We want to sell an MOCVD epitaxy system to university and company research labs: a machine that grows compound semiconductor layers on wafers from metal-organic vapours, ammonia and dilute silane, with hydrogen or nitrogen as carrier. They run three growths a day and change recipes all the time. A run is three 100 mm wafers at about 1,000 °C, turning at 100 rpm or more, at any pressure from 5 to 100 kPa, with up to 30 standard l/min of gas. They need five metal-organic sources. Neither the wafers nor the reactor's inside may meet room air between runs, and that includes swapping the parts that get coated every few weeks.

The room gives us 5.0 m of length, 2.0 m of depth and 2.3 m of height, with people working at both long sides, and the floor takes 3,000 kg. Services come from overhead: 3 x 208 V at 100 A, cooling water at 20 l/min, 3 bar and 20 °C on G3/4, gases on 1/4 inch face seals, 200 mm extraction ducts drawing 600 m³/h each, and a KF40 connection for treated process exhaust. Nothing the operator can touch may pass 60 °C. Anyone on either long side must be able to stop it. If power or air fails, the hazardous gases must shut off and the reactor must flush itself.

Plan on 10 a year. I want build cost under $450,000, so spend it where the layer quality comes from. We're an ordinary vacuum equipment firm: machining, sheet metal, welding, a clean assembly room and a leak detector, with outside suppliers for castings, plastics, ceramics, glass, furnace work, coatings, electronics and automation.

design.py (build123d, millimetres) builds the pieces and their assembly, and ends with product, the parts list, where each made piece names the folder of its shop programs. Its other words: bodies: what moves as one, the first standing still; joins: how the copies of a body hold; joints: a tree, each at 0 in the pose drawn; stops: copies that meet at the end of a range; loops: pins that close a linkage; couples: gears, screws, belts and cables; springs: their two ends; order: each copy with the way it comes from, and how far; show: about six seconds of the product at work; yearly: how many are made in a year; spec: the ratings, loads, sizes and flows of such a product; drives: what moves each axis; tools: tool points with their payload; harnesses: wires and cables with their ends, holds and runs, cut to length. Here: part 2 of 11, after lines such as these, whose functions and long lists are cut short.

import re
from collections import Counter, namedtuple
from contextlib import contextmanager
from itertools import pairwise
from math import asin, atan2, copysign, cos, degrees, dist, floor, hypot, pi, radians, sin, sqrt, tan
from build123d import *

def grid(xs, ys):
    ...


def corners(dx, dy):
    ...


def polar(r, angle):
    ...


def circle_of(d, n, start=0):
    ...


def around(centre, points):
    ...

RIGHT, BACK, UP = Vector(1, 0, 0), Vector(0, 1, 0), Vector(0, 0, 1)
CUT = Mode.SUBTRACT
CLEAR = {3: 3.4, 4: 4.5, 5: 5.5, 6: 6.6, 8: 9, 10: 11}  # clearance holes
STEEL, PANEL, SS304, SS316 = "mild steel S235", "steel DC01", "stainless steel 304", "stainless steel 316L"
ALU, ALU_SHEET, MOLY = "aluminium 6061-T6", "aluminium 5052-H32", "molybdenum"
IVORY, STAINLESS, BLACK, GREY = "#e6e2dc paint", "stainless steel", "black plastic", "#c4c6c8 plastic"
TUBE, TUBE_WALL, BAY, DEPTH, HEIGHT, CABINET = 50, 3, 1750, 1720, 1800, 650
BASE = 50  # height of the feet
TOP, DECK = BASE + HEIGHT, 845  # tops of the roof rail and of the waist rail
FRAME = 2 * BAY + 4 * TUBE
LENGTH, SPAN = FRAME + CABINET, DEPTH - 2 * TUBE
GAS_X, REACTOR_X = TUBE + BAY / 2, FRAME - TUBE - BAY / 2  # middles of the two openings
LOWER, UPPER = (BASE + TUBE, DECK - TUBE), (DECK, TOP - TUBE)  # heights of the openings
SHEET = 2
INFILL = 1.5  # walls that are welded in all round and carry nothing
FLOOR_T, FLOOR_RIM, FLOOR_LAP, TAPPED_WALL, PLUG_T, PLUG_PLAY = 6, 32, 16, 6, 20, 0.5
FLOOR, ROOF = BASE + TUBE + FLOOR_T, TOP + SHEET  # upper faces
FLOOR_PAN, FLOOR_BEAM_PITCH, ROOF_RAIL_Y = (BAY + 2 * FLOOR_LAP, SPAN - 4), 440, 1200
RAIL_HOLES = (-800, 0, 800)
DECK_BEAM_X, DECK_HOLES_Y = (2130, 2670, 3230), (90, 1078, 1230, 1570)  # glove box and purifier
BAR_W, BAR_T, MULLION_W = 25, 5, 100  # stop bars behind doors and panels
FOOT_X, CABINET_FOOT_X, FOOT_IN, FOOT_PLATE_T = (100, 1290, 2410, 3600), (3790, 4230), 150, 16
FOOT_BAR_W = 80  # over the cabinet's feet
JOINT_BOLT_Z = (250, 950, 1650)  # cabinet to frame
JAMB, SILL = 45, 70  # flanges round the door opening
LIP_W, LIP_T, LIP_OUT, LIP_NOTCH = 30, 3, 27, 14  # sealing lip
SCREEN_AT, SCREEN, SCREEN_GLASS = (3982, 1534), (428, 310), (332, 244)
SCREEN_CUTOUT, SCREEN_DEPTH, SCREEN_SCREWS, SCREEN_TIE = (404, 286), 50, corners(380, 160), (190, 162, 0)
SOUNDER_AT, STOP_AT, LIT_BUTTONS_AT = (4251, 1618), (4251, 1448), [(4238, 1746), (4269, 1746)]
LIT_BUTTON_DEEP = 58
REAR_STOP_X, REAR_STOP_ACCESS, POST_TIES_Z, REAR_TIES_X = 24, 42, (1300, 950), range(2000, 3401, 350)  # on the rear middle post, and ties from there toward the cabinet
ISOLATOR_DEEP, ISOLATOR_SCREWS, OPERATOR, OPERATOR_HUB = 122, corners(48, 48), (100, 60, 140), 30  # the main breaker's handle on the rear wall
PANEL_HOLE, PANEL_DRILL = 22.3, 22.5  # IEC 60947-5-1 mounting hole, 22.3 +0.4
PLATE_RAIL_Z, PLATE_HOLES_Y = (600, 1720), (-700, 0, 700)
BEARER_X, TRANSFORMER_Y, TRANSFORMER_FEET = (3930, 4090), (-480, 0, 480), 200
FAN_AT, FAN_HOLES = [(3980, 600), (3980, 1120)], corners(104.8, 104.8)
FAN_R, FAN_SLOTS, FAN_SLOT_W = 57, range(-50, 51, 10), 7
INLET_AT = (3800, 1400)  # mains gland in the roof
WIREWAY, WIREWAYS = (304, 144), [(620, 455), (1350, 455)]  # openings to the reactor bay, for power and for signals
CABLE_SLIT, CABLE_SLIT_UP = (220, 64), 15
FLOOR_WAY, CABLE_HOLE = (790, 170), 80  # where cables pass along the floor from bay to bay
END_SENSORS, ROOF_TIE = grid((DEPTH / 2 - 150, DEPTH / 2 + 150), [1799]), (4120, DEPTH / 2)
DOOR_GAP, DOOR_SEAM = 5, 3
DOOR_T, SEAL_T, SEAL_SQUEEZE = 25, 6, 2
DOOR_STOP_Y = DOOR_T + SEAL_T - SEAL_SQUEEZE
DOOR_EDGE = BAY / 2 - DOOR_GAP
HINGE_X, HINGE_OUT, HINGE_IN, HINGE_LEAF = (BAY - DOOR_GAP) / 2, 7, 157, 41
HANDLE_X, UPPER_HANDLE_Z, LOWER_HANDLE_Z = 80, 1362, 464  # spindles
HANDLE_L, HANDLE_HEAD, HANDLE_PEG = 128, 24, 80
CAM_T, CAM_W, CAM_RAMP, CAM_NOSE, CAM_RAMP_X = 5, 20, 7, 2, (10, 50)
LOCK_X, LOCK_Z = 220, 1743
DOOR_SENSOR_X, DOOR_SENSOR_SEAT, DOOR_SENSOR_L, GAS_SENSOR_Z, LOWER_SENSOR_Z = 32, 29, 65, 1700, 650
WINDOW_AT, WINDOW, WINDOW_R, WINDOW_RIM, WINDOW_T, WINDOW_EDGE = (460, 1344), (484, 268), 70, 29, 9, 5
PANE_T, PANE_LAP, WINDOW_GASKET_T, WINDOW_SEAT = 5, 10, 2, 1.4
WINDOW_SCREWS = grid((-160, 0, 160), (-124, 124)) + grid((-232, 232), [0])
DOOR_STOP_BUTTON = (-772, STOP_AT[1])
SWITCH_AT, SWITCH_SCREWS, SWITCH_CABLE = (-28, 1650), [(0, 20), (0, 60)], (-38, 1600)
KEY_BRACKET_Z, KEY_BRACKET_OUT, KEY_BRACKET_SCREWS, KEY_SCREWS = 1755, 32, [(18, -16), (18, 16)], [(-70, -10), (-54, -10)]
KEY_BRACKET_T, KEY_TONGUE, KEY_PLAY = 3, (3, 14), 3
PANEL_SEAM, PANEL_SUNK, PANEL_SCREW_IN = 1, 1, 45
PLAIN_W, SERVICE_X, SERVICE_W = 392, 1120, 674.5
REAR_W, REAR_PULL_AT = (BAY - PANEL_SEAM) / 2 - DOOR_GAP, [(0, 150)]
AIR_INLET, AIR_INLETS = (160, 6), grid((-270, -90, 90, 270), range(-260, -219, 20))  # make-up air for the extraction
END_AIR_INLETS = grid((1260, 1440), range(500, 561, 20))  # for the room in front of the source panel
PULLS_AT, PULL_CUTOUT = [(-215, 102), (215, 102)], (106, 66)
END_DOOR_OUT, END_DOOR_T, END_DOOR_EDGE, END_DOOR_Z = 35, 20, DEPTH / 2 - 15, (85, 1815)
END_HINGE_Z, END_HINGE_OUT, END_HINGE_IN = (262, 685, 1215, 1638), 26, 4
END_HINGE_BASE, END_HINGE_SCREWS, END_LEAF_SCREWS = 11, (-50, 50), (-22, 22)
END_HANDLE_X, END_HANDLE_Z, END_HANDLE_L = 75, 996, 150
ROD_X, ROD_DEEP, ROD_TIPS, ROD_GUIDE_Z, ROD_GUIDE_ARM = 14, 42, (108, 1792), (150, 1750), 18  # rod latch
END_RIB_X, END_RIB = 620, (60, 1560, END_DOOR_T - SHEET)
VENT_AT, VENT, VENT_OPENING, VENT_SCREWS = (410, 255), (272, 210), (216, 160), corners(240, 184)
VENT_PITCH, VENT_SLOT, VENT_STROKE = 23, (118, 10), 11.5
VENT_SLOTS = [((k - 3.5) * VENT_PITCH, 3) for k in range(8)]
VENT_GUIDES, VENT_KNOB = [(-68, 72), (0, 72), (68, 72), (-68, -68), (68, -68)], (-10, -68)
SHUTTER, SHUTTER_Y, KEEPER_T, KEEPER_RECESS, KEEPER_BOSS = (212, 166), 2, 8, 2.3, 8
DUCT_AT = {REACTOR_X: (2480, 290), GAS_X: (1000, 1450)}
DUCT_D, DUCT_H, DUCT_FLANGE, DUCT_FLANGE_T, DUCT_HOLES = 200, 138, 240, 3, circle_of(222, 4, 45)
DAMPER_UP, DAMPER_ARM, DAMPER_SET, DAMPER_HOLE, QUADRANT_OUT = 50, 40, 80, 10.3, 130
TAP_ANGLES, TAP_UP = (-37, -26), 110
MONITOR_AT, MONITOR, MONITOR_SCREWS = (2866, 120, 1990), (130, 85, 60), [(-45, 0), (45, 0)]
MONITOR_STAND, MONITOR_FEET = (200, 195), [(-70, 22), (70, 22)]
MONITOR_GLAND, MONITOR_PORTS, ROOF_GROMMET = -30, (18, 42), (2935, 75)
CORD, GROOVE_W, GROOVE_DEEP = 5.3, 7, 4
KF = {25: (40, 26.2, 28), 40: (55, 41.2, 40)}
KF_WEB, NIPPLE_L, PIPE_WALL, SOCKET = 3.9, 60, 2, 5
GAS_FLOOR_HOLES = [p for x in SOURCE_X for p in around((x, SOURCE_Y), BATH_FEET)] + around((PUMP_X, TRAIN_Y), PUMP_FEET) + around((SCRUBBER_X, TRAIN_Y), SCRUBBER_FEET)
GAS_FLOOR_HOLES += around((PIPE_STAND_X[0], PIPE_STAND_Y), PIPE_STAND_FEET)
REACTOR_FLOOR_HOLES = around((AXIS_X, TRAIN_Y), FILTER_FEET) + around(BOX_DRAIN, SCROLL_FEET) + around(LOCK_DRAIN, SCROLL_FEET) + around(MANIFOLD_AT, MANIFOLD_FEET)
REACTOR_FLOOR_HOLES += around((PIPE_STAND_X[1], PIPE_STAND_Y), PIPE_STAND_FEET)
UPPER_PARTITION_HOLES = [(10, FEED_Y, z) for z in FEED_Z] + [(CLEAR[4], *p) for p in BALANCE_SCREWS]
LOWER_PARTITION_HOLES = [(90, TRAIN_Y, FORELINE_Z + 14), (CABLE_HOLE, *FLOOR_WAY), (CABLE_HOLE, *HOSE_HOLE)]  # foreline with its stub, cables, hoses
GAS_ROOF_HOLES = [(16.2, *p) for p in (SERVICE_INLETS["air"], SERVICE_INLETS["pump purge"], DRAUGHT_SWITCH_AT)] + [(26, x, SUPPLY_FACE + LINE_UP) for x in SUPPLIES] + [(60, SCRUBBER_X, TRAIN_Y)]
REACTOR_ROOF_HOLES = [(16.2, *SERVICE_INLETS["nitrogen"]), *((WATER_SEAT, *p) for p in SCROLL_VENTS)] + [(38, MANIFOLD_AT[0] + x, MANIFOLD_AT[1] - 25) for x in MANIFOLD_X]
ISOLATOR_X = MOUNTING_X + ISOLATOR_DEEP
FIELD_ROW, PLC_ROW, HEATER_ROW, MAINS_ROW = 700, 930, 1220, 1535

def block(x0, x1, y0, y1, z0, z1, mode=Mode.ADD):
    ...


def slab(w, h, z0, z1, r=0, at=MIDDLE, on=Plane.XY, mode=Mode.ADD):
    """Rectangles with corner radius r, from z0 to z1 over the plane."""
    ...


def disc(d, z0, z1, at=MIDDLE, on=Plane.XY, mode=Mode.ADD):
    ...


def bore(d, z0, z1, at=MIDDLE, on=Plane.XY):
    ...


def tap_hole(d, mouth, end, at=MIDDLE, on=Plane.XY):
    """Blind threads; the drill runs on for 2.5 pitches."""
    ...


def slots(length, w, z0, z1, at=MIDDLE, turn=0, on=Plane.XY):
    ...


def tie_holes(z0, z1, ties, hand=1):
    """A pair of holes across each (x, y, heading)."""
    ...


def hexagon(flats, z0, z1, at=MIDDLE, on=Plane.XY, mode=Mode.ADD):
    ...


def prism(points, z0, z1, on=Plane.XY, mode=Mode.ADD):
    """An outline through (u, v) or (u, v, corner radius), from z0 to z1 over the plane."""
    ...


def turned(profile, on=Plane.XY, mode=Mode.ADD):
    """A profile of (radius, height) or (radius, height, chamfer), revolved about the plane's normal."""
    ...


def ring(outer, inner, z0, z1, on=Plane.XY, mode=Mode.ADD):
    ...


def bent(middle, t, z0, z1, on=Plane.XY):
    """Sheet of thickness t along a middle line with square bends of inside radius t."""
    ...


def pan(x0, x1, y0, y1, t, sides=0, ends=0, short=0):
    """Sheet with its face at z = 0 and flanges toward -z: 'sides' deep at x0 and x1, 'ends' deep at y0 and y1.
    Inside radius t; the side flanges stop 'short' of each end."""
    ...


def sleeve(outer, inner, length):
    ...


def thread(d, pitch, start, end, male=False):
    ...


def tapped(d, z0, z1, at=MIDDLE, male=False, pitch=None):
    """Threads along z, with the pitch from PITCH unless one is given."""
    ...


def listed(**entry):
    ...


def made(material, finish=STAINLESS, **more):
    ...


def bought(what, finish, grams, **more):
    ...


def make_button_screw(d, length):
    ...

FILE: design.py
@bought("panel ring nut M16 x 1", BLACK, 2, threads=tapped(16, 0, 5, pitch=1))
def make_panel_nut_m16():
    return sleeve(21, 16, 5)


# ---------------------------------------------------------------- frame


def box_tube(length, wide=TUBE, high=TUBE, holes=()):
    """Box tube about the x axis. One that is tapped M6 through its upper wall has the thick wall."""
    wall = TAPPED_WALL if holes else TUBE_WALL
    with BuildPart() as part:
        slab(wide, high, -length / 2, length / 2, TUBE_WALL, on=Plane.YZ)
        slab(wide - 2 * wall, high - 2 * wall, -length / 2, length / 2, on=Plane.YZ, mode=CUT)
        if holes:
            bore(6, 0, high, grid(holes, [0]))
    return part.part


def angle_bar(length, holes):
    """Angle about the x axis, tapped M6 through its lower leg."""
    half = TUBE / 2
    with BuildPart() as part:
        Box(length, TUBE, TUBE)
        block(-length, length, TAPPED_WALL - half, half, TAPPED_WALL - half, half, CUT)
        bore(6, -half, 0, grid(holes, [0]))
    return part.part


def flat_bar(length, wide=BAR_W, thick=BAR_T, holes=()):
    """Flat bar about the x axis, standing on edge, tapped M5."""
    with BuildPart() as part:
        Box(length, thick, wide)
        if holes:
            bore(5, -thick, thick, grid(holes, [0]), Plane.XZ)
    return part.part


@made(STEEL, IVORY)
def make_corner_post():
    return box_tube(HEIGHT)


@made(STEEL, IVORY)
def make_middle_post():
    return box_tube(HEIGHT, high=2 * TUBE)


@made(STEEL, IVORY)
def make_rear_middle_post():
    """Carries the service side's emergency-off switch, which stays when the panels are off; its nut goes in through the inner wall."""
    spot = [(BASE + HEIGHT / 2 - STOP_AT[1], REAR_STOP_X)]
    with BuildPart() as part:
        add(make_middle_post())
        bore(PANEL_DRILL, -TUBE, 0, spot, Plane.XZ)
        bore(REAR_STOP_ACCESS, 0, TUBE, spot, Plane.XZ)
    return part.part


@made(STEEL, IVORY)
def make_cabinet_post():
    return box_tube(HEIGHT, holes=[BASE + HEIGHT / 2 - z for z in JOINT_BOLT_Z])


@made(STEEL, IVORY)
def make_long_rail():
    return box_tube(BAY)


@made(STEEL, IVORY)
def make_tapped_rail():
    return box_tube(BAY, holes=RAIL_HOLES)


@made(STEEL, IVORY)
def make_panel_rail():
    return angle_bar(BAY, RAIL_HOLES)


@made(STEEL, IVORY)
def make_cross_rail():
    return box_tube(SPAN)


@made(STEEL, IVORY)
def make_middle_rail():
    return box_tube(SPAN, wide=2 * TUBE)


@made(STEEL, IVORY)
def make_deck_beam():
    return box_tube(SPAN, holes=[y - DEPTH / 2 for y in DECK_HOLES_Y])


@made(STEEL, IVORY)
def make_door_stop_bar():
    return flat_bar(BAY)


@made(STEEL, IVORY)
def make_upper_jamb_bar():
    return flat_bar(UPPER[1] - UPPER[0] - 2 * BAR_W)


@made(STEEL, IVORY)
def make_lower_jamb_bar():
    return flat_bar(LOWER[1] - LOWER[0] - 2 * BAR_W)


@made(STEEL, IVORY)
def make_upper_mullion():
    return flat_bar(UPPER[1] - UPPER[0] - 2 * BAR_W, MULLION_W)


def sensor_mullion(opening, z):
    """Tapped M12 x 1 for the sensors of both doors."""
    with BuildPart() as part:
        add(flat_bar(opening[1] - opening[0] - 2 * BAR_W, MULLION_W))
        bore(12, -BAR_T, BAR_T, grid([sum(opening) / 2 - z], (-DOOR_SENSOR_X, DOOR_SENSOR_X)), Plane.XZ)
    return part.part


@made(STEEL, IVORY)
def make_gas_mullion():
    return sensor_mullion(UPPER, GAS_SENSOR_Z)


@made(STEEL, IVORY)
def make_lower_mullion():
    return sensor_mullion(LOWER, LOWER_SENSOR_Z)


def panel_bar(length, wide):
    """The tapped bar behind a pair of panels."""
    return flat_bar(length, holes=[side * (PANEL_SEAM / 2 + x) for side in (-1, 1) for x in (PANEL_SCREW_IN, wide - PANEL_SCREW_IN)])


@made(STEEL, IVORY)
def make_service_panel_bar():
    return panel_bar(2 * SERVICE_W + PANEL_SEAM, SERVICE_W)


@made(STEEL, IVORY)
def make_rear_panel_bar():
    return panel_bar(BAY, REAR_W)


def fixed_panel(wide, opening):
    with BuildPart() as part:
        pan(0, wide, 0, opening[1] - opening[0], INFILL, DOOR_T, DOOR_T)
    return part.part


@made(PANEL, IVORY)
def make_plain_panel():
    return fixed_panel(PLAIN_W, LOWER)


@made(PANEL, IVORY)
def make_lower_end_wall():
    with BuildPart() as part:
        add(fixed_panel(SPAN, LOWER))
        slots(*AIR_INLET, -INFILL, 0, END_AIR_INLETS)
    return part.part


@made(PANEL, IVORY)
def make_upper_end_wall():
    return fixed_panel(SPAN, UPPER)


def floor_pan(middle, holes):
    """Catches water and bath liquid; a block is welded into each corner, and thread locker seals its screws. Drawn from below."""
    with BuildPart() as part:
        pan(*(side * size / 2 for size in FLOOR_PAN for side in (-1, 1)), FLOOR_T, FLOOR_RIM, FLOOR_RIM)
        bore(6, -FLOOR_T, 0, [(x - middle, DEPTH / 2 - y) for x, y in holes])
    return part.part


@made(STEEL, IVORY)
def make_gas_bay_floor():
    return floor_pan(GAS_X, GAS_FLOOR_HOLES)


@made(STEEL, IVORY)
def make_reactor_bay_floor():
    return floor_pan(REACTOR_X, REACTOR_FLOOR_HOLES)


@made(STEEL, IVORY)
def make_floor_corner():
    """Fills the notch between two folds of a floor, seal-welded to both."""
    with BuildPart() as part:
        slab(2 * FLOOR_T, 2 * FLOOR_T, 0, FLOOR_RIM)
    return part.part


def partition(heights, holes):
    """Between the bays; holes are (diameter, y, z)."""
    with BuildPart() as part:
        block(TUBE, DEPTH - TUBE, *heights, -SHEET / 2, SHEET / 2)
        for d, y, z in holes:
            bore(d, -SHEET, SHEET, [(y, z)])
    return part.part


@made(PANEL, IVORY)
def make_upper_partition():
    return partition(UPPER, UPPER_PARTITION_HOLES)


@made(PANEL, IVORY)
def make_lower_partition():
    return partition(LOWER, LOWER_PARTITION_HOLES)


@made(STEEL, IVORY)
def make_foot_plate():
    with BuildPart() as part:
        slab(100, 2 * (FOOT_IN - TUBE), 0, FOOT_PLATE_T)
        bore(16, 0, FOOT_PLATE_T)
    return part.part


def post_plug(wall):
    """Closes a corner post, and takes an eye bolt M16."""
    side = TUBE - 2 * wall - PLUG_PLAY
    with BuildPart() as part:
        slab(side, side, -PLUG_T, 0, wall)
        bore(16, -PLUG_T, 0)
    return part.part


@made(STEEL, IVORY)
def make_lifting_plug():
    return post_plug(TUBE_WALL)


@made(STEEL, IVORY)
def make_cabinet_post_plug():
    return post_plug(TAPPED_WALL)


@bought("levelling foot M16 x 70 with its lock nut, pad 80 with anchor lug, 15 kN", "zinc steel", 640, threads=tapped(16, BASE, 90, male=True))
def make_levelling_foot():
    with BuildPart() as part:
        turned([(0, 0), (40, 0), (40, 6), (15, 16), (8, 16), (8, 90), (0, 90)])
        hexagon(22, 16, 26)
        hexagon(24, BASE - 8, BASE)
        slab(40, 70, 0, 5, 15, [(0, 40)])
        bore(14, 0, 5, [(0, 56)])
    return part.part


# ---------------------------------------------------------------- control cabinet


def cabinet_wall(frame_side, door_side):
    pan(0, CABINET, 0, HEIGHT, SHEET, JAMB)
    bore(CLEAR[6], frame_side - SHEET, frame_side + SHEET, [(z - BASE, -TUBE / 2) for z in JOINT_BOLT_Z], Plane.YZ)
    bore(CLEAR[5], door_side - SHEET, door_side + SHEET, [(z + dz - BASE, -END_HINGE_IN - END_HINGE_BASE) for z, dz in grid(END_HINGE_Z, END_HINGE_SCREWS)], Plane.YZ)


def on_wall(*points):
    return [(x - FRAME, z - BASE) for x, z in points]


@made(PANEL, IVORY)
def make_cabinet_front():
    with BuildPart() as part:
        cabinet_wall(0, CABINET)
        slab(*SCREEN_CUTOUT, -SHEET, 0, 1, on_wall(SCREEN_AT), mode=CUT)
        bore(PANEL_HOLE, -SHEET, 0, on_wall(SOUNDER_AT, STOP_AT))
        bore(16.2, -SHEET, 0, on_wall(*LIT_BUTTONS_AT))
    return part.part


@made(PANEL, IVORY)
def make_cabinet_rear():
    with BuildPart() as part:
        cabinet_wall(CABINET, 0)
        handle = (LENGTH - ISOLATOR_X, MAINS_ROW - BASE)
        bore(PANEL_HOLE, -SHEET, 0, [handle])
        bore(CLEAR[4], -SHEET, 0, around(handle, ISOLATOR_SCREWS))
    return part.part


def cabinet_deck():
    pan(0, CABINET, SHEET, DEPTH - SHEET, SHEET, SILL, short=JAMB - SHEET)


@made(PANEL, IVORY)
def make_cabinet_roof():
    with BuildPart() as part:
        cabinet_deck()
        for v in FAN_SLOTS:
            slots(2 * round(sqrt(FAN_R ** 2 - v * v)), FAN_SLOT_W, -SHEET, 0, [(x - FRAME, y + v) for x, y in FAN_AT])
        bore(CLEAR[4], -SHEET, 0, [(x - FRAME + u, y + v) for x, y in FAN_AT for u, v in FAN_HOLES])
        bore(50.5, -SHEET, 0, [(INLET_AT[0] - FRAME, INLET_AT[1])])
        bore(12.2, CABINET - SHEET, CABINET, [(y, z - TOP) for y, z in END_SENSORS], Plane.YZ)
    return part.part


@made(PANEL, IVORY)
def make_cabinet_floor():
    with BuildPart() as part:
        cabinet_deck()
        bore(18, -SHEET, 0, grid([x - FRAME for x in CABINET_FOOT_X], (FOOT_IN, DEPTH - FOOT_IN)))
    return part.part


@made(PANEL, IVORY)
def make_cabinet_back():
    with BuildPart() as part:
        block(JAMB, DEPTH - JAMB, BASE + SILL, TOP - SILL, 0, SHEET)
        slab(*WIREWAY, 0, SHEET, 22, WIREWAYS, mode=CUT)
        bore(CABLE_HOLE, 0, SHEET, [FLOOR_WAY])
    return part.part


@made(STEEL, IVORY)
def make_level_lip():
    """Notched for the flanges of the two doors."""
    with BuildPart() as part:
        slab(DEPTH - 2 * JAMB, LIP_W, -LIP_T / 2, LIP_T / 2)
        slab(LIP_NOTCH, LIP_W, -LIP_T, LIP_T, 2, [(0, -LIP_W / 2)], mode=CUT)
    return part.part


@made(STEEL, IVORY)
def make_upright_lip():
    return flat_bar(HEIGHT - 2 * SILL - 2 * LIP_T, LIP_W, LIP_T)


@made(STEEL, IVORY)
def make_plate_rail():
    return angle_bar(SPAN, PLATE_HOLES_Y)


@made(STEEL, IVORY)
def make_cabinet_foot_bar():
    """Runs from sill to sill over two feet and carries the transformer bearers, so that no weight bends the floor's sheet."""
    with BuildPart() as part:
        block(2 * SHEET, CABINET - 2 * SHEET, -FOOT_BAR_W / 2, FOOT_BAR_W / 2, 0, FOOT_PLATE_T)
        bore(16, 0, FOOT_PLATE_T, [(x - FRAME, 0) for x in CABINET_FOOT_X])
    return part.part


@made(STEEL, IVORY)
def make_transformer_bearer():
    return angle_bar(DEPTH - 2 * FOOT_IN - FOOT_BAR_W, [y + side * TRANSFORMER_FEET / 2 for y in TRANSFORMER_Y for side in (-1, 1)])


# ---------------------------------------------------------------- front doors; side is -1 for the left of a pair, 1 for the right


def door_leaf(side, opening, handle_z):
    pan(*sorted((side * DOOR_SEAM / 2, side * DOOR_EDGE)), opening[0] + DOOR_GAP, opening[1] - DOOR_GAP, SHEET, DOOR_T, DOOR_T)
    handle_holes(side * HANDLE_X, handle_z)


def handle_holes(x, z):
    bore(PANEL_HOLE, -SHEET, 0, [(x, z)])
    bore(10.3, -SHEET, 0, [(x, z - HANDLE_PEG)])


def gas_door(side):
    with BuildPart() as part:
        door_leaf(side, UPPER, UPPER_HANDLE_Z)
        bore(PANEL_HOLE, -SHEET, 0, [(side * LOCK_X, LOCK_Z)])
    return part.part


def window_outline(inset, z0, z1, centre=(0, 0), mode=Mode.ADD):
    slab(WINDOW[0] - 2 * inset, WINDOW[1] - 2 * inset, z0, z1, WINDOW_R - inset, [centre], mode=mode)


def reactor_door(side):
    window = (side * WINDOW_AT[0], WINDOW_AT[1])
    with BuildPart() as part:
        door_leaf(side, UPPER, UPPER_HANDLE_Z)
        window_outline(WINDOW_RIM, -SHEET, 0, window, CUT)
        bore(CLEAR[3], -SHEET, 0, around(window, WINDOW_SCREWS))
        if side < 0:
            bore(PANEL_HOLE, -SHEET, 0, [DOOR_STOP_BUTTON])
            bore(CLEAR[4], -SHEET, 0, around(SWITCH_AT, SWITCH_SCREWS))
            bore(14, -SHEET, 0, [SWITCH_CABLE])
        else:
            bore(CLEAR[5], -SHEET, 0, around((0, KEY_BRACKET_Z), KEY_BRACKET_SCREWS))
    return part.part


def lower_door(side):
    with BuildPart() as part:
        door_leaf(side, LOWER, LOWER_HANDLE_Z)
    return part.part


@made(PANEL, IVORY)
def make_left_gas_door():
    return gas_door(-1)


@made(PANEL, IVORY)
def make_right_gas_door():
    return gas_door(1)


@made(PANEL, IVORY)
def make_left_reactor_door():
    return reactor_door(-1)


@made(PANEL, IVORY)
def make_right_reactor_door():
    return reactor_door(1)


@made(PANEL, IVORY)
def make_left_lower_door():
    return lower_door(-1)


@made(PANEL, IVORY)
def make_right_lower_door():
    return lower_door(1)


def foam_frame(wide, high, band):
    with BuildPart() as part:
        slab(wide, high, 0, SEAL_T)
        slab(wide - 2 * band, high - 2 * band, 0, SEAL_T, mode=CUT)
    return part.part


@made("foam", "black rubber")
def make_upper_door_seal():
    return foam_frame(BAY / 2 - 1, UPPER[1] - UPPER[0] - 1, 15)


@made("foam", "black rubber")
def make_lower_door_seal():
    return foam_frame(BAY / 2 - 1, LOWER[1] - LOWER[0] - 1, 15)


def flag_hinge(side, pin):
    """One half of a weld-on lift-off hinge: the lower has the pin and lies on the post."""
    end, flag = (-HINGE_LEAF, side) if pin else (HINGE_LEAF, -side)
    with BuildPart() as part:
        disc(12, 0, end, [(HINGE_OUT, 0)], Plane.ZX)
        block(flag * 1, flag * 22, 0, end, 0, 3)
        disc(7 if pin else 7.1, 0, 30 if pin else 32, [(HINGE_OUT, 0)], Plane.ZX, Mode.ADD if pin else CUT)
    return part.part


@bought("weld-on flag hinge 82, left", IVORY, 60, material=STEEL)
def make_left_hinge_pin():
    return flag_hinge(-1, True)


@bought("weld-on flag hinge 82, left", IVORY, 45, material=STEEL)
def make_left_hinge_socket():
    return flag_hinge(-1, False)


@bought("weld-on flag hinge 82, right", IVORY, 60, material=STEEL)
def make_right_hinge_pin():
    return flag_hinge(1, True)


@bought("weld-on flag hinge 82, right", IVORY, 45, material=STEEL)
def make_right_hinge_socket():
    return flag_hinge(1, False)


CAM_DEEP = DOOR_STOP_Y + BAR_T
BARREL_THREAD, SPINDLE_THREAD = tapped(22, 0, -14, male=True, pitch=1.5), tapped(5, -CAM_DEEP - CAM_T, 11 - CAM_DEEP - CAM_T)


def latch_spindle(top, shoulder=CAM_DEEP, square=CAM_T):
    """Runs in the barrel, with a collar behind it and an 8 square for the cam."""
    disc(12, -shoulder, top)
    disc(16, -shoulder, -14.1)
    slab(8, 8, -shoulder - square, -shoulder)
    bore(5, -shoulder - square, -shoulder - square + 11)


def handle_plate(length):
    with BuildPart() as part:
        slab(36, length, 0, 3, 5, [(0, HANDLE_HEAD - length / 2)])
        chamfer(part.edges().group_by(Axis.Z)[-1], 1.2)
        disc(22, -14, 0)
        disc(10, -5, 0, [(0, -HANDLE_PEG)])
        bore(12.1, -14, 3)
    return part.part


def handle_lever(length, *spindle):
    with BuildPart() as part:
        slab(24, length - 14, 3.1, 7, 5, [(0, HANDLE_HEAD - length / 2)])
        chamfer(part.edges().group_by(Axis.Z)[-1], 1.2)
        turned([(0, 7), (9, 7), (7, 10), (0, 10)])
        bore(12, 5.5, 7, [(0, 2 * HANDLE_HEAD + 8 - length)])
        latch_spindle(3.1, *spindle)
    return part.part


@bought("flat cabinet handle 128", "chrome", 90, threads=BARREL_THREAD)
def make_handle_plate():
    return handle_plate(HANDLE_L)


@bought("flat cabinet handle 128", "chrome", 95, threads=SPINDLE_THREAD)
def make_handle_lever():
    return handle_lever(HANDLE_L)


@bought("quarter-turn key lock 22", "chrome", 45, threads=BARREL_THREAD)
def make_lock_barrel():
    with BuildPart() as part:
        turned([(6.05, -14), (11, -14), (11, 0), (18, 0), (18, 2), (14, 6), (10, 6), (10, 3), (6.05, 3)])
    return part.part


@bought("quarter-turn key lock 22", "chrome", 40, threads=SPINDLE_THREAD)
def make_lock_plug():
    with BuildPart() as part:
        disc(19.6, 3.1, 6.5)
        latch_spindle(3.1)
        slab(2.5, 11, 0, 6.5, mode=CUT)
    return part.part


@made(SS304)
def make_latch_cam():
    with BuildPart() as part:
        slab(62, CAM_W, 0, CAM_T, 6, [(17, 0)])
        slab(8.1, 8.1, 0, CAM_T, mode=CUT)
        for side in (-1, 1):  # ramps draw the door on to its seal
            prism([(side * (CAM_W / 2 - CAM_RAMP), CAM_T), (side * CAM_W / 2, CAM_T), (side * CAM_W / 2, CAM_NOSE)], *CAM_RAMP_X, Plane.YZ, CUT)
    return part.part


@bought("flanged button screw ISO 7380-2 M5 x 8 with locking patch", STAINLESS, 2, material=SS304, threads=tapped(5, 0, -8, male=True))
def make_cam_screw():
    with BuildPart() as part:
        add(make_button_screw(5, 8))
        disc(11.8, 0, 1)
    return part.part


@made(ALU, "#b9b8d2 paint")
def make_window_frame():
    with BuildPart() as part:
        window_outline(0, 0, WINDOW_T)
        fillet(part.edges().group_by(Axis.Z)[-1], WINDOW_EDGE)
        window_outline(WINDOW_RIM, 0, WINDOW_T, mode=CUT)
        window_outline(WINDOW_RIM - PANE_LAP - 0.2, 0, PANE_T, mode=CUT)
        tap_hole(3, 0, 5.5, WINDOW_SCREWS)
    return part.part


@made("PC", "#1c211a plastic")
def make_window_pane():
    with BuildPart() as part:
        window_outline(WINDOW_RIM - PANE_LAP, 0, PANE_T)
    return part.part


@made("foam", "black rubber")
def make_window_gasket():
    with BuildPart() as part:
        window_outline(-1, 0, WINDOW_GASKET_T)
        window_outline(WINDOW_RIM, 0, WINDOW_GASKET_T, mode=CUT)
        bore(CLEAR[3], 0, WINDOW_GASKET_T, WINDOW_SCREWS)
    return part.part


INTERLOCK = "guard-locking door switch 24 V, 2 NC"


@bought(INTERLOCK, BLACK, 170, threads=tapped(4, 0, 10, SWITCH_SCREWS))
def make_door_switch():
    with BuildPart() as part:
        slab(38, 110, 0, 23, 2, [(0, 55)])
        slab(*(side + KEY_PLAY for side in KEY_TONGUE), 3, 23, at=[(0, KEY_BRACKET_Z + KEY_SCREWS[0][1] - SWITCH_AT[1])], mode=CUT)  # key slot
        bore(4, 0, 10, SWITCH_SCREWS)
    return part.part


@bought(INTERLOCK, "#e9b13c plastic", 12)
def make_door_switch_cover():
    with BuildPart() as part:
        slab(38, 78, 23, 26, 2, [(0, 41)])
        bore(13, 24, 26, [(-5, 55), (-5, 72)])  # release and head screw
        bore(6, 24, 26, [(8, 20), (-8, 8)])
    return part.part


KEY_BACK = KEY_BRACKET_OUT - KEY_BRACKET_T


@bought("angled key for door switch", STAINLESS, 50, threads=tapped(3, KEY_BACK, KEY_BACK - 9, KEY_SCREWS))
def make_switch_key():
    """Its tongue enters the front of the switch's head as the door shuts."""
    (thick, wide), x, y = KEY_TONGUE, SWITCH_AT[0], KEY_SCREWS[0][1]
    with BuildPart() as part:
        block(-76, -49, y - wide / 2, y + wide / 2, 17, KEY_BACK)
        block(-49, x, y - wide / 2, y + wide / 2, KEY_BACK - 4, KEY_BACK)
        slab(thick, wide, 6, KEY_BACK, at=[(x, y)])
        slab(thick, wide / 2, 9, 14, at=[(x, y)], mode=CUT)  # takes the lock's bolt
        bore(3, KEY_BACK - 9, KEY_BACK, KEY_SCREWS)
    return part.part


@made(PANEL, IVORY)
def make_key_bracket():
    with BuildPart() as part:
        foot, out = KEY_BRACKET_T / 2, KEY_BRACKET_OUT - KEY_BRACKET_T / 2
        bent([(38, foot), (3, foot), (3, out), (-80, out)], KEY_BRACKET_T, -28, 28, Plane.XZ)
        bore(CLEAR[5], 0, KEY_BRACKET_T, KEY_BRACKET_SCREWS)
        bore(CLEAR[3], 0, KEY_BRACKET_OUT, KEY_SCREWS)
    return part.part


@made(STEEL, IVORY)
def make_key_bracket_nut_plate():
    with BuildPart() as part:
        slab(20, 56, -BAR_T, 0, 3, [(KEY_BRACKET_SCREWS[0][0], 0)])
        bore(5, -BAR_T, 0, KEY_BRACKET_SCREWS)
    return part.part


@bought("grommet 14 x 8 for 2 mm sheet", "white rubber", 2, material="silicone")
def make_grommet():
    with BuildPart() as part:
        turned([(4, -4), (7, -4), (7.8, -SHEET), (7, -SHEET), (7, 0), (9.5, 0), (8, 2), (4, 2)])
    return part.part


@bought("grommet 80 x 68 for 2 mm sheet", "black rubber", 25, material="rubber EPDM")
def make_large_grommet():
    r = CABLE_HOLE / 2
    with BuildPart() as part:
        turned([(r - 6, -6, 1), (r, -6), (r + 1.5, -SHEET), (r, -SHEET), (r, 0), (r + 4, 0), (r + 2, 4), (r - 6, 4, 1)])
    return part.part


@bought("split cable entry seal 304 x 144 for 2 mm sheet, with foam lips", "black rubber", 110, material="rubber EPDM")
def make_wireway_edging():
    wide, high = WIREWAY
    with BuildPart() as part:
        slab(wide + 12, high + 12, -2, SHEET + 2, 28)
        slab(wide + 14, high + 14, 0, SHEET, mode=CUT)
        slab(wide - 4, high - 4, -2, SHEET + 2, 20, mode=CUT)
        slab(wide, high, 0, SHEET, 22)
        slots(*CABLE_SLIT, 0, SHEET, [(0, CABLE_SLIT_UP)])
    return part.part


@bought("inductive safety sensor M12 x 1, range 8, 24 V, with lead", "nickel", 45, threads=tapped(12, 0, 50, male=True))
def make_door_sensor():
    """Sees the shut door's sheet."""
    with BuildPart() as part:
        turned([(0, 0), (6, 0, 0.5), (6, 50), (5, 50), (5, DOOR_SENSOR_L, 1), (0, DOOR_SENSOR_L)])
        hexagon(17, DOOR_SENSOR_SEAT, DOOR_SENSOR_SEAT + 4)
    return part.part


@bought("thin nut M12 x 1", "nickel", 4, threads=tapped(12, 0, 4))
def make_sensor_nut():
    with BuildPart() as part:
        hexagon(17, 0, 4)
        bore(12, 0, 4)
    return part.part


# ---------------------------------------------------------------- controls on the operating face

STOP_SWITCH = "emergency-off switch 22 mm, mushroom 40, latching, 2 NC"


@bought("guard for emergency-off switch 22 mm", "#f59a3c plastic", 30)
def make_stop_guard():
    with BuildPart() as part:
        with BuildSketch():
            RectangleRounded(58, 80, 12)
        with BuildSketch(Plane.XY.offset(36)):
            RectangleRounded(54, 72, 24)
        loft()
        slab(48, 66, SHEET, 40, 22, mode=CUT)
        slab(52, 80, -40, 40, 22, [(0, 50)], Plane.YZ, CUT)
        bore(PANEL_HOLE, 0, SHEET)
    return part.part


@bought(STOP_SWITCH, BLACK, 55, threads=tapped(22, SHEET, -14, male=True, pitch=1.5))
def make_stop_switch():
    with BuildPart() as part:
        turned([(0, -48), (10, -48), (10, -14), (11, -14), (11, SHEET), (18, SHEET), (18, 17), (6.05, 17), (6.05, 4), (0, 4)])
    return part.part


@bought(STOP_SWITCH, "#e3242f plastic", 12)
def make_stop_button():
    with BuildPart() as part:
        turned([(0, 8), (6, 8), (6, 21), (20, 21), (21, 27), (19, 31), (11, 33.5), (0, 34)])
    return part.part


TOUCH_PANEL = "touch screen 15 inch, 24 V 45 W"


@bought(TOUCH_PANEL, "#17161b plastic", 4200, threads=tapped(4, -SCREEN_DEPTH, 10 - SCREEN_DEPTH, SCREEN_SCREWS))
def make_touch_screen():
    with BuildPart() as part:
        slab(*SCREEN, 0, 6, 4)
        chamfer(part.edges().group_by(Axis.Z)[-1], 1.5)
        slab(*SCREEN_GLASS, 3, 6, mode=CUT)
        bore(5, 5, 6, [(-197, 32)])  # run lamp
        slab(12, 3, 4, 6, 1, [(-197, 15)], mode=CUT)  # beeper slot
        slab(SCREEN_CUTOUT[0] - 1, SCREEN_CUTOUT[1] - 1, -SCREEN_DEPTH, 0, 3)
        bore(4, -SCREEN_DEPTH, 10 - SCREEN_DEPTH, SCREEN_SCREWS)
    return part.part


@bought(TOUCH_PANEL, "#77748a plastic", 400)
def make_screen_glass():
    with BuildPart() as part:
        slab(*SCREEN_GLASS, 3, 5)
    return part.part


@made(SS304)
def make_screen_clamp():
    with BuildPart() as part:
        leg, back = SCREEN_CUTOUT[0] / 2 + 6, -SCREEN_DEPTH - SHEET / 2
        bent([(leg, -SHEET), (leg, back), (leg - 30, back)], SHEET, -180, 180, Plane.XZ)
        bore(CLEAR[4], back - SHEET, back + SHEET, SCREEN_SCREWS[2:])
        tie_holes(back - SHEET, back + SHEET, [SCREEN_TIE])
    return part.part


@bought("panel sounder 24 V 3 W, 84 square", "#23242e plastic", 120, threads=BARREL_THREAD)
def make_sounder():
    with BuildPart() as part:
        slab(84, 86, 0, 8, 7)
        chamfer(part.edges().group_by(Axis.Z)[-1], 2)
        mesh = [(7 * (i + j % 2 / 2), 6 * j) for i, j in grid(range(-5, 5), range(-5, 6))]
        bore(4.5, 4, 8, [p for p in mesh if hypot(*p) < 29])
        bore(7, 6.5, 8, [(-34, 35), (34, -35)])  # seats of the cover's screws
        disc(22, -14, 0)
        disc(19, -35, -14)
    return part.part


LIT_BUTTON = "lit push button 16 mm with terminal socket, 24 V, 1 NO"


@bought(LIT_BUTTON, BLACK, 12, threads=tapped(16, 0, -12, male=True, pitch=1))
def make_lit_button():
    with BuildPart() as part:
        slab(30.8, 22, 0, 5, 1)
        slab(21, 15, 2, 5, mode=CUT)
        disc(16, -12, 0)
        disc(14, -32, -12)
        slab(13, 8, -LIT_BUTTON_DEEP, -32, 2)  # terminal socket
    return part.part


@bought(LIT_BUTTON, "white plastic", 1)
def make_lit_button_cap():
    with BuildPart() as part:
        slab(21, 15, 2, 6)
        chamfer(part.edges().group_by(Axis.Z)[-1], 0.6)
    return part.part


# ---------------------------------------------------------------- screwed panels


def panel_screws(wide, opening):
    return corners(wide - 2 * PANEL_SCREW_IN, opening[1] - opening[0] - BAR_W)


def screwed_panel(wide, opening, flange, pulls):
    high = opening[1] - opening[0] - 2 * DOOR_GAP
    with BuildPart() as part:
        pan(-wide / 2, wide / 2, -high / 2, high / 2, SHEET, flange, short=BAR_W)
        slab(*PULL_CUTOUT, -SHEET, 0, 3, pulls, mode=CUT)
        bore(CLEAR[5], -SHEET, 0, panel_screws(wide, opening))
    return part.part


@made(PANEL, IVORY)
def make_service_panel():
    return screwed_panel(SERVICE_W, LOWER, 0, PULLS_AT)


@made(PANEL, IVORY)
def make_upper_rear_panel():
    return screwed_panel(REAR_W, UPPER, 20, REAR_PULL_AT)


@made(PANEL, IVORY)
def make_lower_rear_panel():
    with BuildPart() as part:
        add(screwed_panel(REAR_W, LOWER, 20, REAR_PULL_AT))
        slots(*AIR_INLET, -SHEET, 0, AIR_INLETS)
    return part.part


@bought("snap-in recessed pull 135 x 95", "#efece8 plastic", 55, material="ABS")
def make_recessed_pull():
    wide, high = PULL_CUTOUT[0] - 0.2, PULL_CUTOUT[1] - 0.2
    with BuildPart() as part:
        slab(135, 95, 0, 4, 9, [(0, 3)])
        chamfer(part.edges().group_by(Axis.Z)[-1], 2)
        slab(wide, high, -22, 0, 3)
        for side in (-1, 1):
            prism([(side * high / 2, -SHEET), (side * (high / 2 + 0.7), -SHEET), (side * high / 2, -8)], -15, 15, Plane.YZ)
        slab(wide - 3, high - 3, -20.5, 0, 2, mode=CUT)
        slab(100, 44, 0, 4, 3, [(0, -9)], mode=CUT)
    return part.part


# ---------------------------------------------------------------- end doors


def end_door(side):
    vent = (side * VENT_AT[0], VENT_AT[1])
    with BuildPart() as part:
        pan(*sorted((side * DOOR_SEAM / 2, side * END_DOOR_EDGE)), *END_DOOR_Z, SHEET, END_DOOR_T, END_DOOR_T)
        handle_holes(side * END_HANDLE_X, END_HANDLE_Z)
        slab(VENT_OPENING[0] + 4, VENT_OPENING[1] + 4, -SHEET, 0, 4, [vent], mode=CUT)
        bore(CLEAR[4], -SHEET, 0, around(vent, VENT_SCREWS))
        leaves = [(z + dz, END_HINGE_OUT - END_DOOR_OUT - 3) for z, dz in grid(END_HINGE_Z, END_LEAF_SCREWS)]
        bore(CLEAR[5], side * (END_DOOR_EDGE - SHEET), side * END_DOOR_EDGE, leaves, Plane.YZ)
    return part.part


@made(PANEL, IVORY)
def make_left_end_door():
    return end_door(-1)


@made(PANEL, IVORY)
def make_right_end_door():
    return end_door(1)


@made(PANEL, IVORY)
def make_end_door_rib():
    """Spot welded on the inside, against the tall leaf's twist."""
    wide, high, deep = END_RIB
    with BuildPart() as part:
        pan(-wide / 2, wide / 2, -high / 2, high / 2, SHEET, deep)
    return part.part

@made("foam", "black rubber")
def make_end_door_seal():
    """Lies on the three lips of its half of the opening."""
    wide, high = DEPTH / 2 - JAMB + 6, HEIGHT / 2 - SILL + 6
    with BuildPart() as part:
        block(8, wide, -high, high, 0, SEAL_T + SEAL_SQUEEZE)
        block(0, wide - 15, 15 - high, high - 15, 0, SEAL_T + SEAL_SQUEEZE, CUT)
    return part.part


END_HINGE, END_LEAF_FACE = "corner hinge 134 for raised doors", DEPTH / 2 - END_HINGE_IN - END_DOOR_EDGE
END_HINGE_HOLES = grid([END_HINGE_BASE], END_HINGE_SCREWS)


@bought(END_HINGE, "chrome", 280, threads=tapped(5, -END_HINGE_OUT, 10 - END_HINGE_OUT, END_HINGE_HOLES))
def make_end_hinge():
    """The pin lies along y; x points toward the door."""
    with BuildPart() as part:
        prism([(-END_HINGE_OUT, 0), (-10, -10), (10, -10, 8), (10, 10, 8), (-14, 10), (-14, 20), (-END_HINGE_OUT, 20)], -67, 67, Plane.ZX)
        chamfer(part.edges().group_by(Axis.Y)[0] + part.edges().group_by(Axis.Y)[-1], 2)
        block(-12, 22, -36.2, 36.2, -17, 12, CUT)
        bore(8, -62, 67, on=Plane.ZX)
        bore(5, -END_HINGE_OUT, 10 - END_HINGE_OUT, END_HINGE_HOLES)
    return part.part


@bought(END_HINGE, "chrome", 160, threads=[thread(5, 0.8, (END_LEAF_FACE, y, -3), (END_LEAF_FACE - 6.5, y, -3)) for y in END_LEAF_SCREWS])
def make_end_hinge_leaf():
    with BuildPart() as part:
        prism([(-10, -10, 9), (10, -10, 9), (10, END_LEAF_FACE, 2), (-10, END_LEAF_FACE)], -36, 36, Plane.ZX)
        bore(8.1, -36, 36, on=Plane.ZX)
        bore(5, END_LEAF_FACE - 6.5, END_LEAF_FACE, grid(END_LEAF_SCREWS, [-3]), Plane.YZ)
    return part.part


@bought(END_HINGE, "chrome", 50)
def make_end_hinge_pin():
    with BuildPart() as part:
        disc(8, -62, 67, on=Plane.ZX)
    return part.part


@bought("flat cabinet handle 150", "chrome", 105, threads=BARREL_THREAD)
def make_end_handle_plate():
    return handle_plate(END_HANDLE_L)


@bought("flat cabinet handle 150", "chrome", 115, threads=tapped(5, -ROD_DEEP - 10, 1 - ROD_DEEP))
def make_end_handle_lever():
    return handle_lever(END_HANDLE_L, ROD_DEEP - 6, 16)


ROD_LATCH = "rack and pinion rod latch, rods 8"


@bought(ROD_LATCH, "zinc steel", 210, threads=tapped(22, -SHEET, -14, pitch=1.5))
def make_rod_latch_case():
    with BuildPart() as part:
        disc(32, 10 - ROD_DEEP, -SHEET)
        slab(44, 56, -ROD_DEEP - 9, 10 - ROD_DEEP, 4)
        bore(22, -14, -SHEET)
        bore(19.8, -ROD_DEEP - 9, -14)
        bore(8.2, -30, 30, grid([-ROD_DEEP], (-ROD_X, ROD_X)), Plane.ZX)
    return part.part


@bought(ROD_LATCH, "zinc steel", 25)
def make_rod_latch_pinion():
    with BuildPart() as part:
        disc(19.6, -ROD_DEEP - 10, 6 - ROD_DEEP)
        slab(8.1, 8.1, -ROD_DEEP - 10, 6 - ROD_DEEP, mode=CUT)
    return part.part


def latch_rod(way, tip):
    reach = abs(tip - END_HANDLE_Z)
    with BuildPart() as part:
        turned([(0, -30), (4, -30), (4, reach - 6), (2, reach), (0, reach)], Plane((way * ROD_X, 0, -ROD_DEEP), RIGHT, BACK * way))
    return part.part


@bought(ROD_LATCH, "zinc steel", 360)
def make_lower_latch_rod():
    return latch_rod(-1, ROD_TIPS[0])


@bought(ROD_LATCH, "zinc steel", 325)
def make_upper_latch_rod():
    return latch_rod(1, ROD_TIPS[1])


@made(STEEL, IVORY)
def make_rod_guide_boss():
    with BuildPart() as part:
        disc(25, 8 - ROD_DEEP, -SHEET)
        tap_hole(5, 8 - ROD_DEEP, 22 - ROD_DEEP)
    return part.part


@bought("guide for latch rod 8", BLACK, 9, material="PA6")
def make_rod_guide():
    with BuildPart() as part:
        block(-8, ROD_GUIDE_ARM + 9, -9, 9, -8 - ROD_DEEP, 8 - ROD_DEEP)
        bore(CLEAR[5], -8 - ROD_DEEP, 8 - ROD_DEEP)
        bore(11, -8 - ROD_DEEP, -3 - ROD_DEEP)
        bore(8.3, -9, 9, [(-ROD_DEEP, ROD_GUIDE_ARM)], Plane.ZX)
    return part.part


VENT_STEEL = "#8b857c paint"


@made(SS304, VENT_STEEL)
def make_vent_frame():
    with BuildPart() as part:
        slab(*VENT, 0, SHEET, 6)
        slab(*VENT_OPENING, 0, SHEET, 4, mode=CUT)
        bore(CLEAR[4], 0, SHEET, VENT_SCREWS)
    return part.part


@made(SS304, VENT_STEEL)
def make_vent_grille():
    with BuildPart() as part:
        slab(*VENT, -SHEET, 0, 6)
        slots(*VENT_SLOT, -SHEET, 0, VENT_SLOTS, 90)
        slots(6 + VENT_STROKE, 6, -SHEET, 0, around((VENT_STROKE / 2, 0), [VENT_KNOB]))
        bore(CLEAR[4], -SHEET, 0, VENT_SCREWS + VENT_GUIDES)
    return part.part


@made(SS304, VENT_STEEL)
def make_vent_shutter():
    with BuildPart() as part:
        slab(*SHUTTER, -SHEET, 0, 4, [(-VENT_STROKE / 2, SHUTTER_Y)])
        slots(*VENT_SLOT, -SHEET, 0, VENT_SLOTS, 90)
        slots(KEEPER_BOSS + VENT_STROKE + 0.2, KEEPER_BOSS + 0.5, -SHEET, 0, around((-VENT_STROKE / 2, 0), VENT_GUIDES))
        bore(CLEAR[5], -SHEET, 0, [VENT_KNOB])
    return part.part


@made(ALU, "black anodised aluminium")
def make_vent_keeper():
    """Takes all of the vent's screws; the shutter slides in its recess, on five bosses that bear the grille."""
    with BuildPart() as part:
        slab(*VENT, -KEEPER_T, 0, 6)  # behind the grille
        slab(SHUTTER[0] + VENT_STROKE + 2.5, SHUTTER[1] + 2, -KEEPER_RECESS, 0, 5, [(0, SHUTTER_Y)], mode=CUT)
        disc(KEEPER_BOSS, -KEEPER_RECESS, 0, VENT_GUIDES)
        slab(196, VENT_SLOT[0] + 4, -KEEPER_T, 0, 5, [(0, VENT_SLOTS[0][1])], mode=CUT)
        slots(12 + VENT_STROKE, 10, -KEEPER_T, 0, around((VENT_STROKE / 2, 0), [VENT_KNOB]))
        bore(4, -KEEPER_T, 0, VENT_SCREWS + VENT_GUIDES)
    return part.part


def lobed_knob(d, high, stud, lobes):
    neck = high - 12
    with BuildPart() as part:
        turned([(0, -stud), (2.5, -stud), (2.5, 0), (7, 0), (7, neck), (d / 2, neck + 2), (d / 2, high - 3), (d / 2 - 3, high), (0, high)])
        bore(d / 3, neck, high, circle_of(1.22 * d, lobes))
    return part.part


@bought("lobed knob 25, stud M5 x 10", BLACK, 10, threads=tapped(5, 0, -10, male=True))
def make_vent_knob():
    return lobed_knob(25, 17, 10, 8)


# ---------------------------------------------------------------- roof


def roof_sheet(bay, holes):
    """Drawn from the frame's front corner; holes are (diameter, x, y)."""
    with BuildPart() as part:
        slab(BAY + 2 * TUBE - 16, DEPTH - 16, 0, SHEET, 3, [(bay, DEPTH / 2)])
        bore(CLEAR[6], 0, SHEET, around((bay, 0), grid(RAIL_HOLES, FACE_Y)))
        bore(18, 0, SHEET, around((FRAME / 2, DEPTH / 2), corners(FRAME - TUBE, DEPTH - TUBE)))  # over the lifting plugs
        bore(DUCT_D - 2 * SHEET, 0, SHEET, [DUCT_AT[bay]])
        for d, x, y in holes:
            bore(d, 0, SHEET, [(x, y)])
    return part.part


@made(PANEL, IVORY)
def make_gas_bay_roof():
    return roof_sheet(GAS_X, GAS_ROOF_HOLES)


@made(PANEL, IVORY)
def make_reactor_bay_roof():
    return roof_sheet(REACTOR_X, [(14, *ROOF_GROMMET), *((CLEAR[5], *p) for p in around(MONITOR_AT, MONITOR_FEET)), *REACTOR_ROOF_HOLES])


@made(PANEL, IVORY)
def make_duct_collar():
    with BuildPart() as part:
        ring(DUCT_D, DUCT_D - 2 * SHEET, 0, DUCT_H)
        bore(DAMPER_HOLE, -DUCT_D, DUCT_D, [(0, DAMPER_UP)], Plane.XZ)
        for angle in TAP_ANGLES:
            bore(5, 0, DUCT_D, on=Plane((0, 0, TAP_UP), z_dir=polar(1, angle)))
    return part.part


@made(PANEL, IVORY)
def make_duct_flange():
    with BuildPart() as part:
        ring(DUCT_FLANGE, DUCT_D, 0, DUCT_FLANGE_T)
        bore(CLEAR[5], 0, DUCT_FLANGE_T, DUCT_HOLES)
    return part.part


@made(SS304)
def make_damper_shaft():
    with BuildPart() as part:
        disc(10, -DUCT_D / 2 - 6, QUADRANT_OUT + 8)
    return part.part


@made(SS304)
def make_damper_blade():
    with BuildPart() as part:
        disc(DUCT_D - 6, 0, 1.5)
    return part.part


@made(PANEL, IVORY)
def make_damper_quadrant():
    """A fan plate with a quarter-circle slot, on two legs that are welded to the collar."""
    leg = sqrt((DUCT_D / 2) ** 2 - 62 ** 2) - QUADRANT_OUT
    with BuildPart() as part:
        bent([(-63, leg), (-63, SHEET / 2), (63, SHEET / 2), (63, leg)], SHEET, 0, 30, Plane.XZ)
        prism([(-60, 0), (60, 0), (60, 60, 55), (-60, 60, 55)], 0, SHEET)
        with BuildSketch():
            SlotArc(Edge.make_circle(DAMPER_ARM, start_angle=0, end_angle=90), 5.2)
        extrude(amount=SHEET, mode=CUT)
        bore(DAMPER_HOLE, 0, SHEET)
    return part.part


@made(SS304)
def make_damper_lever():
    with BuildPart() as part:
        slab(DAMPER_ARM + 22, 22, 0, BAR_T, 10, [(DAMPER_ARM / 2, 0)])
        bore(10.1, 0, BAR_T)
        bore(5, 0, BAR_T, [(DAMPER_ARM, 0)])
    return part.part


@bought("lobed knob 36, stud M5 x 8", BLACK, 18, threads=tapped(5, 0, -8, male=True))
def make_damper_knob():
    return lobed_knob(36, 26, 8, 5)


@bought("push-in bulkhead elbow M5 x 8 for tube 6", "nickel", 8, threads=tapped(5, 0, -8, male=True))
def make_pressure_tap():
    with BuildPart() as part:
        disc(5, -8, 0)
        hexagon(10, 0, 6)
        disc(10, 6, 19)
        disc(11, -18, 0, [(13, 0)], Plane.ZX)
    return part.part


@made(SS304)
def make_monitor_stand():
    wide, high = MONITOR_STAND
    with BuildPart() as part:
        bent([(SHEET / 2, high), (SHEET / 2, SHEET / 2), (40, SHEET / 2)], SHEET, -wide / 2, wide / 2, Plane.YZ)
        bore(CLEAR[5], 0, SHEET, MONITOR_FEET)
        bore(CLEAR[4], -SHEET, 0, around((0, MONITOR_AT[2] - ROOF), MONITOR_SCREWS), Plane.XZ)
    return part.part


@made(STEEL, IVORY)
def make_stand_nut_plate():
    with BuildPart() as part:
        slab(MONITOR_STAND[0], 2 * BAR_W, -BAR_T, 0, 3, [(0, MONITOR_FEET[0][1])])  # under the roof
        bore(5, -BAR_T, 0, MONITOR_FEET)
    return part.part


@bought("duct pressure monitor 0-500 Pa, 24 V 3 W, with alarm contact", "#dcdae4 plastic", 420, threads=tapped(4, 0, 10, MONITOR_SCREWS))
def make_duct_monitor():
    wide, high, deep = MONITOR
    with BuildPart() as part:
        slab(wide, high, 0, deep, 5)
        chamfer(part.edges().group_by(Axis.Z)[-1], 1.5)
        slab(wide + 2, high + 2, deep - 16, deep - 15, mode=CUT)  # seam of the lid
        slab(wide - 2, high - 2, deep - 16, deep - 15, 4)
        slab(68, 30, deep - 1, deep, at=[(15, 19)], mode=CUT)
        slab(54, 19, deep - 3, deep, at=[(19, 18)], mode=CUT)  # display
        slab(106, 30, deep - 2, deep, at=[(-4, -20)], mode=CUT)
        disc(13, deep - 2, deep, [(-41, -20)])  # zero trimmer
        slab(14, 9, deep - 2, deep, 2, grid((-8, 13, 34), [-20]))  # keys
        bore(7, deep - 4, deep, corners(wide - 13, high - 13))
        bore(4, 0, 10, MONITOR_SCREWS)
        hexagon(22, high / 2, high / 2 + 8, [(MONITOR_GLAND, deep / 2)], Plane.XZ)
        disc(20, high / 2, high / 2 + 24, [(MONITOR_GLAND, deep / 2)], Plane.XZ)
        hexagon(14, high / 2, high / 2 + 10, grid(MONITOR_PORTS, [deep / 2]), Plane.XZ)
        disc(11, high / 2, high / 2 + 22, grid(MONITOR_PORTS, [deep / 2]), Plane.XZ)
    return part.part


# ---------------------------------------------------------------- vacuum fittings and seals


def kf_end(size, face, neck):
    """An ISO-KF flange on the plane 'face', with its neck behind it."""
    outside, recess, tube = KF[size]
    back = 3 + (outside - tube) / 2 * tan(radians(15))
    turned([(tube / 2 - PIPE_WALL, -neck), (tube / 2, -neck), (tube / 2, -back), (outside / 2, -3), (outside / 2, 0), (recess / 2, 0), (recess / 2, -2.5), (tube / 2 - PIPE_WALL, -2.5)], face)


def half_nipple(size):
    with BuildPart() as part:
        kf_end(size, Plane.XY, NIPPLE_L)
    return part.part


def centring_ring(size):
    lip, inner = KF[size][1] / 2 - 0.1, KF[size][2] / 2 - PIPE_WALL
    with BuildPart() as part:
        turned([(inner, -2), (lip, -2), (lip, 0), (lip + 4.5, 0), (lip + 6, KF_WEB / 2), (lip + 4.5, KF_WEB), (lip, KF_WEB), (lip, KF_WEB + 2), (inner, KF_WEB + 2)])
    return part.part


def kf_clamp(size, side):
    """One jaw of a hinged clamp; the one toward +y carries the wing nut."""
    rim, inner = KF[size][0] / 2, KF[size][2] / 2 + 2
    half = [KF_WEB / 2 + 3 + (rim - r) * tan(radians(15)) for r in (inner, rim + 2)]
    with BuildPart() as part:
        turned([(inner, -9), (rim + 7, -9), (rim + 7, 9), (inner, 9), (inner, half[0]), (rim + 2, half[1]), (rim + 2, -half[1]), (inner, -half[0])])
        disc(12, -7, 7, [(-rim - 9, 0)])  # hinge
        block(rim + 4, rim + 18, -10, 10, -7, 7)
        disc(10, 10, 22, [(0, rim + 12)], Plane.ZX)
        block(rim + 10, rim + 14, 18, 30, -14, 14)
        split(bisect_by=Plane.ZX, keep=Keep.TOP if side > 0 else Keep.BOTTOM)
    return part.part


@made(SS316)
def make_kf40_half_nipple():
    return half_nipple(40)


@made(SS316)
def make_kf25_half_nipple():
    return half_nipple(25)


@bought("KF40 centring ring with FKM O-ring", STAINLESS, 18)
def make_kf40_ring():
    return centring_ring(40)


@bought("KF25 centring ring with FKM O-ring", STAINLESS, 11)
def make_kf25_ring():
    return centring_ring(25)


@bought("KF40 hinged clamp", "aluminium", 50)
def make_kf40_clamp_jaw():
    return kf_clamp(40, -1)


@bought("KF40 hinged clamp", "aluminium", 60)
def make_kf40_clamp():
    return kf_clamp(40, 1)


@bought("KF25 hinged clamp", "aluminium", 38)
def make_kf25_clamp_jaw():
    return kf_clamp(25, -1)


@bought("KF25 hinged clamp", "aluminium", 46)
def make_kf25_clamp():
    return kf_clamp(25, 1)


def seal_groove(inside, face, way=-1):
    ring(inside + 2 * GROOVE_W, inside, *sorted((face, face + way * GROOVE_DEEP)), mode=CUT)


def fkm(inside, cord):
    return listed(bought=f"ORING {inside}x{cord}", material="rubber FKM", finish="black rubber")
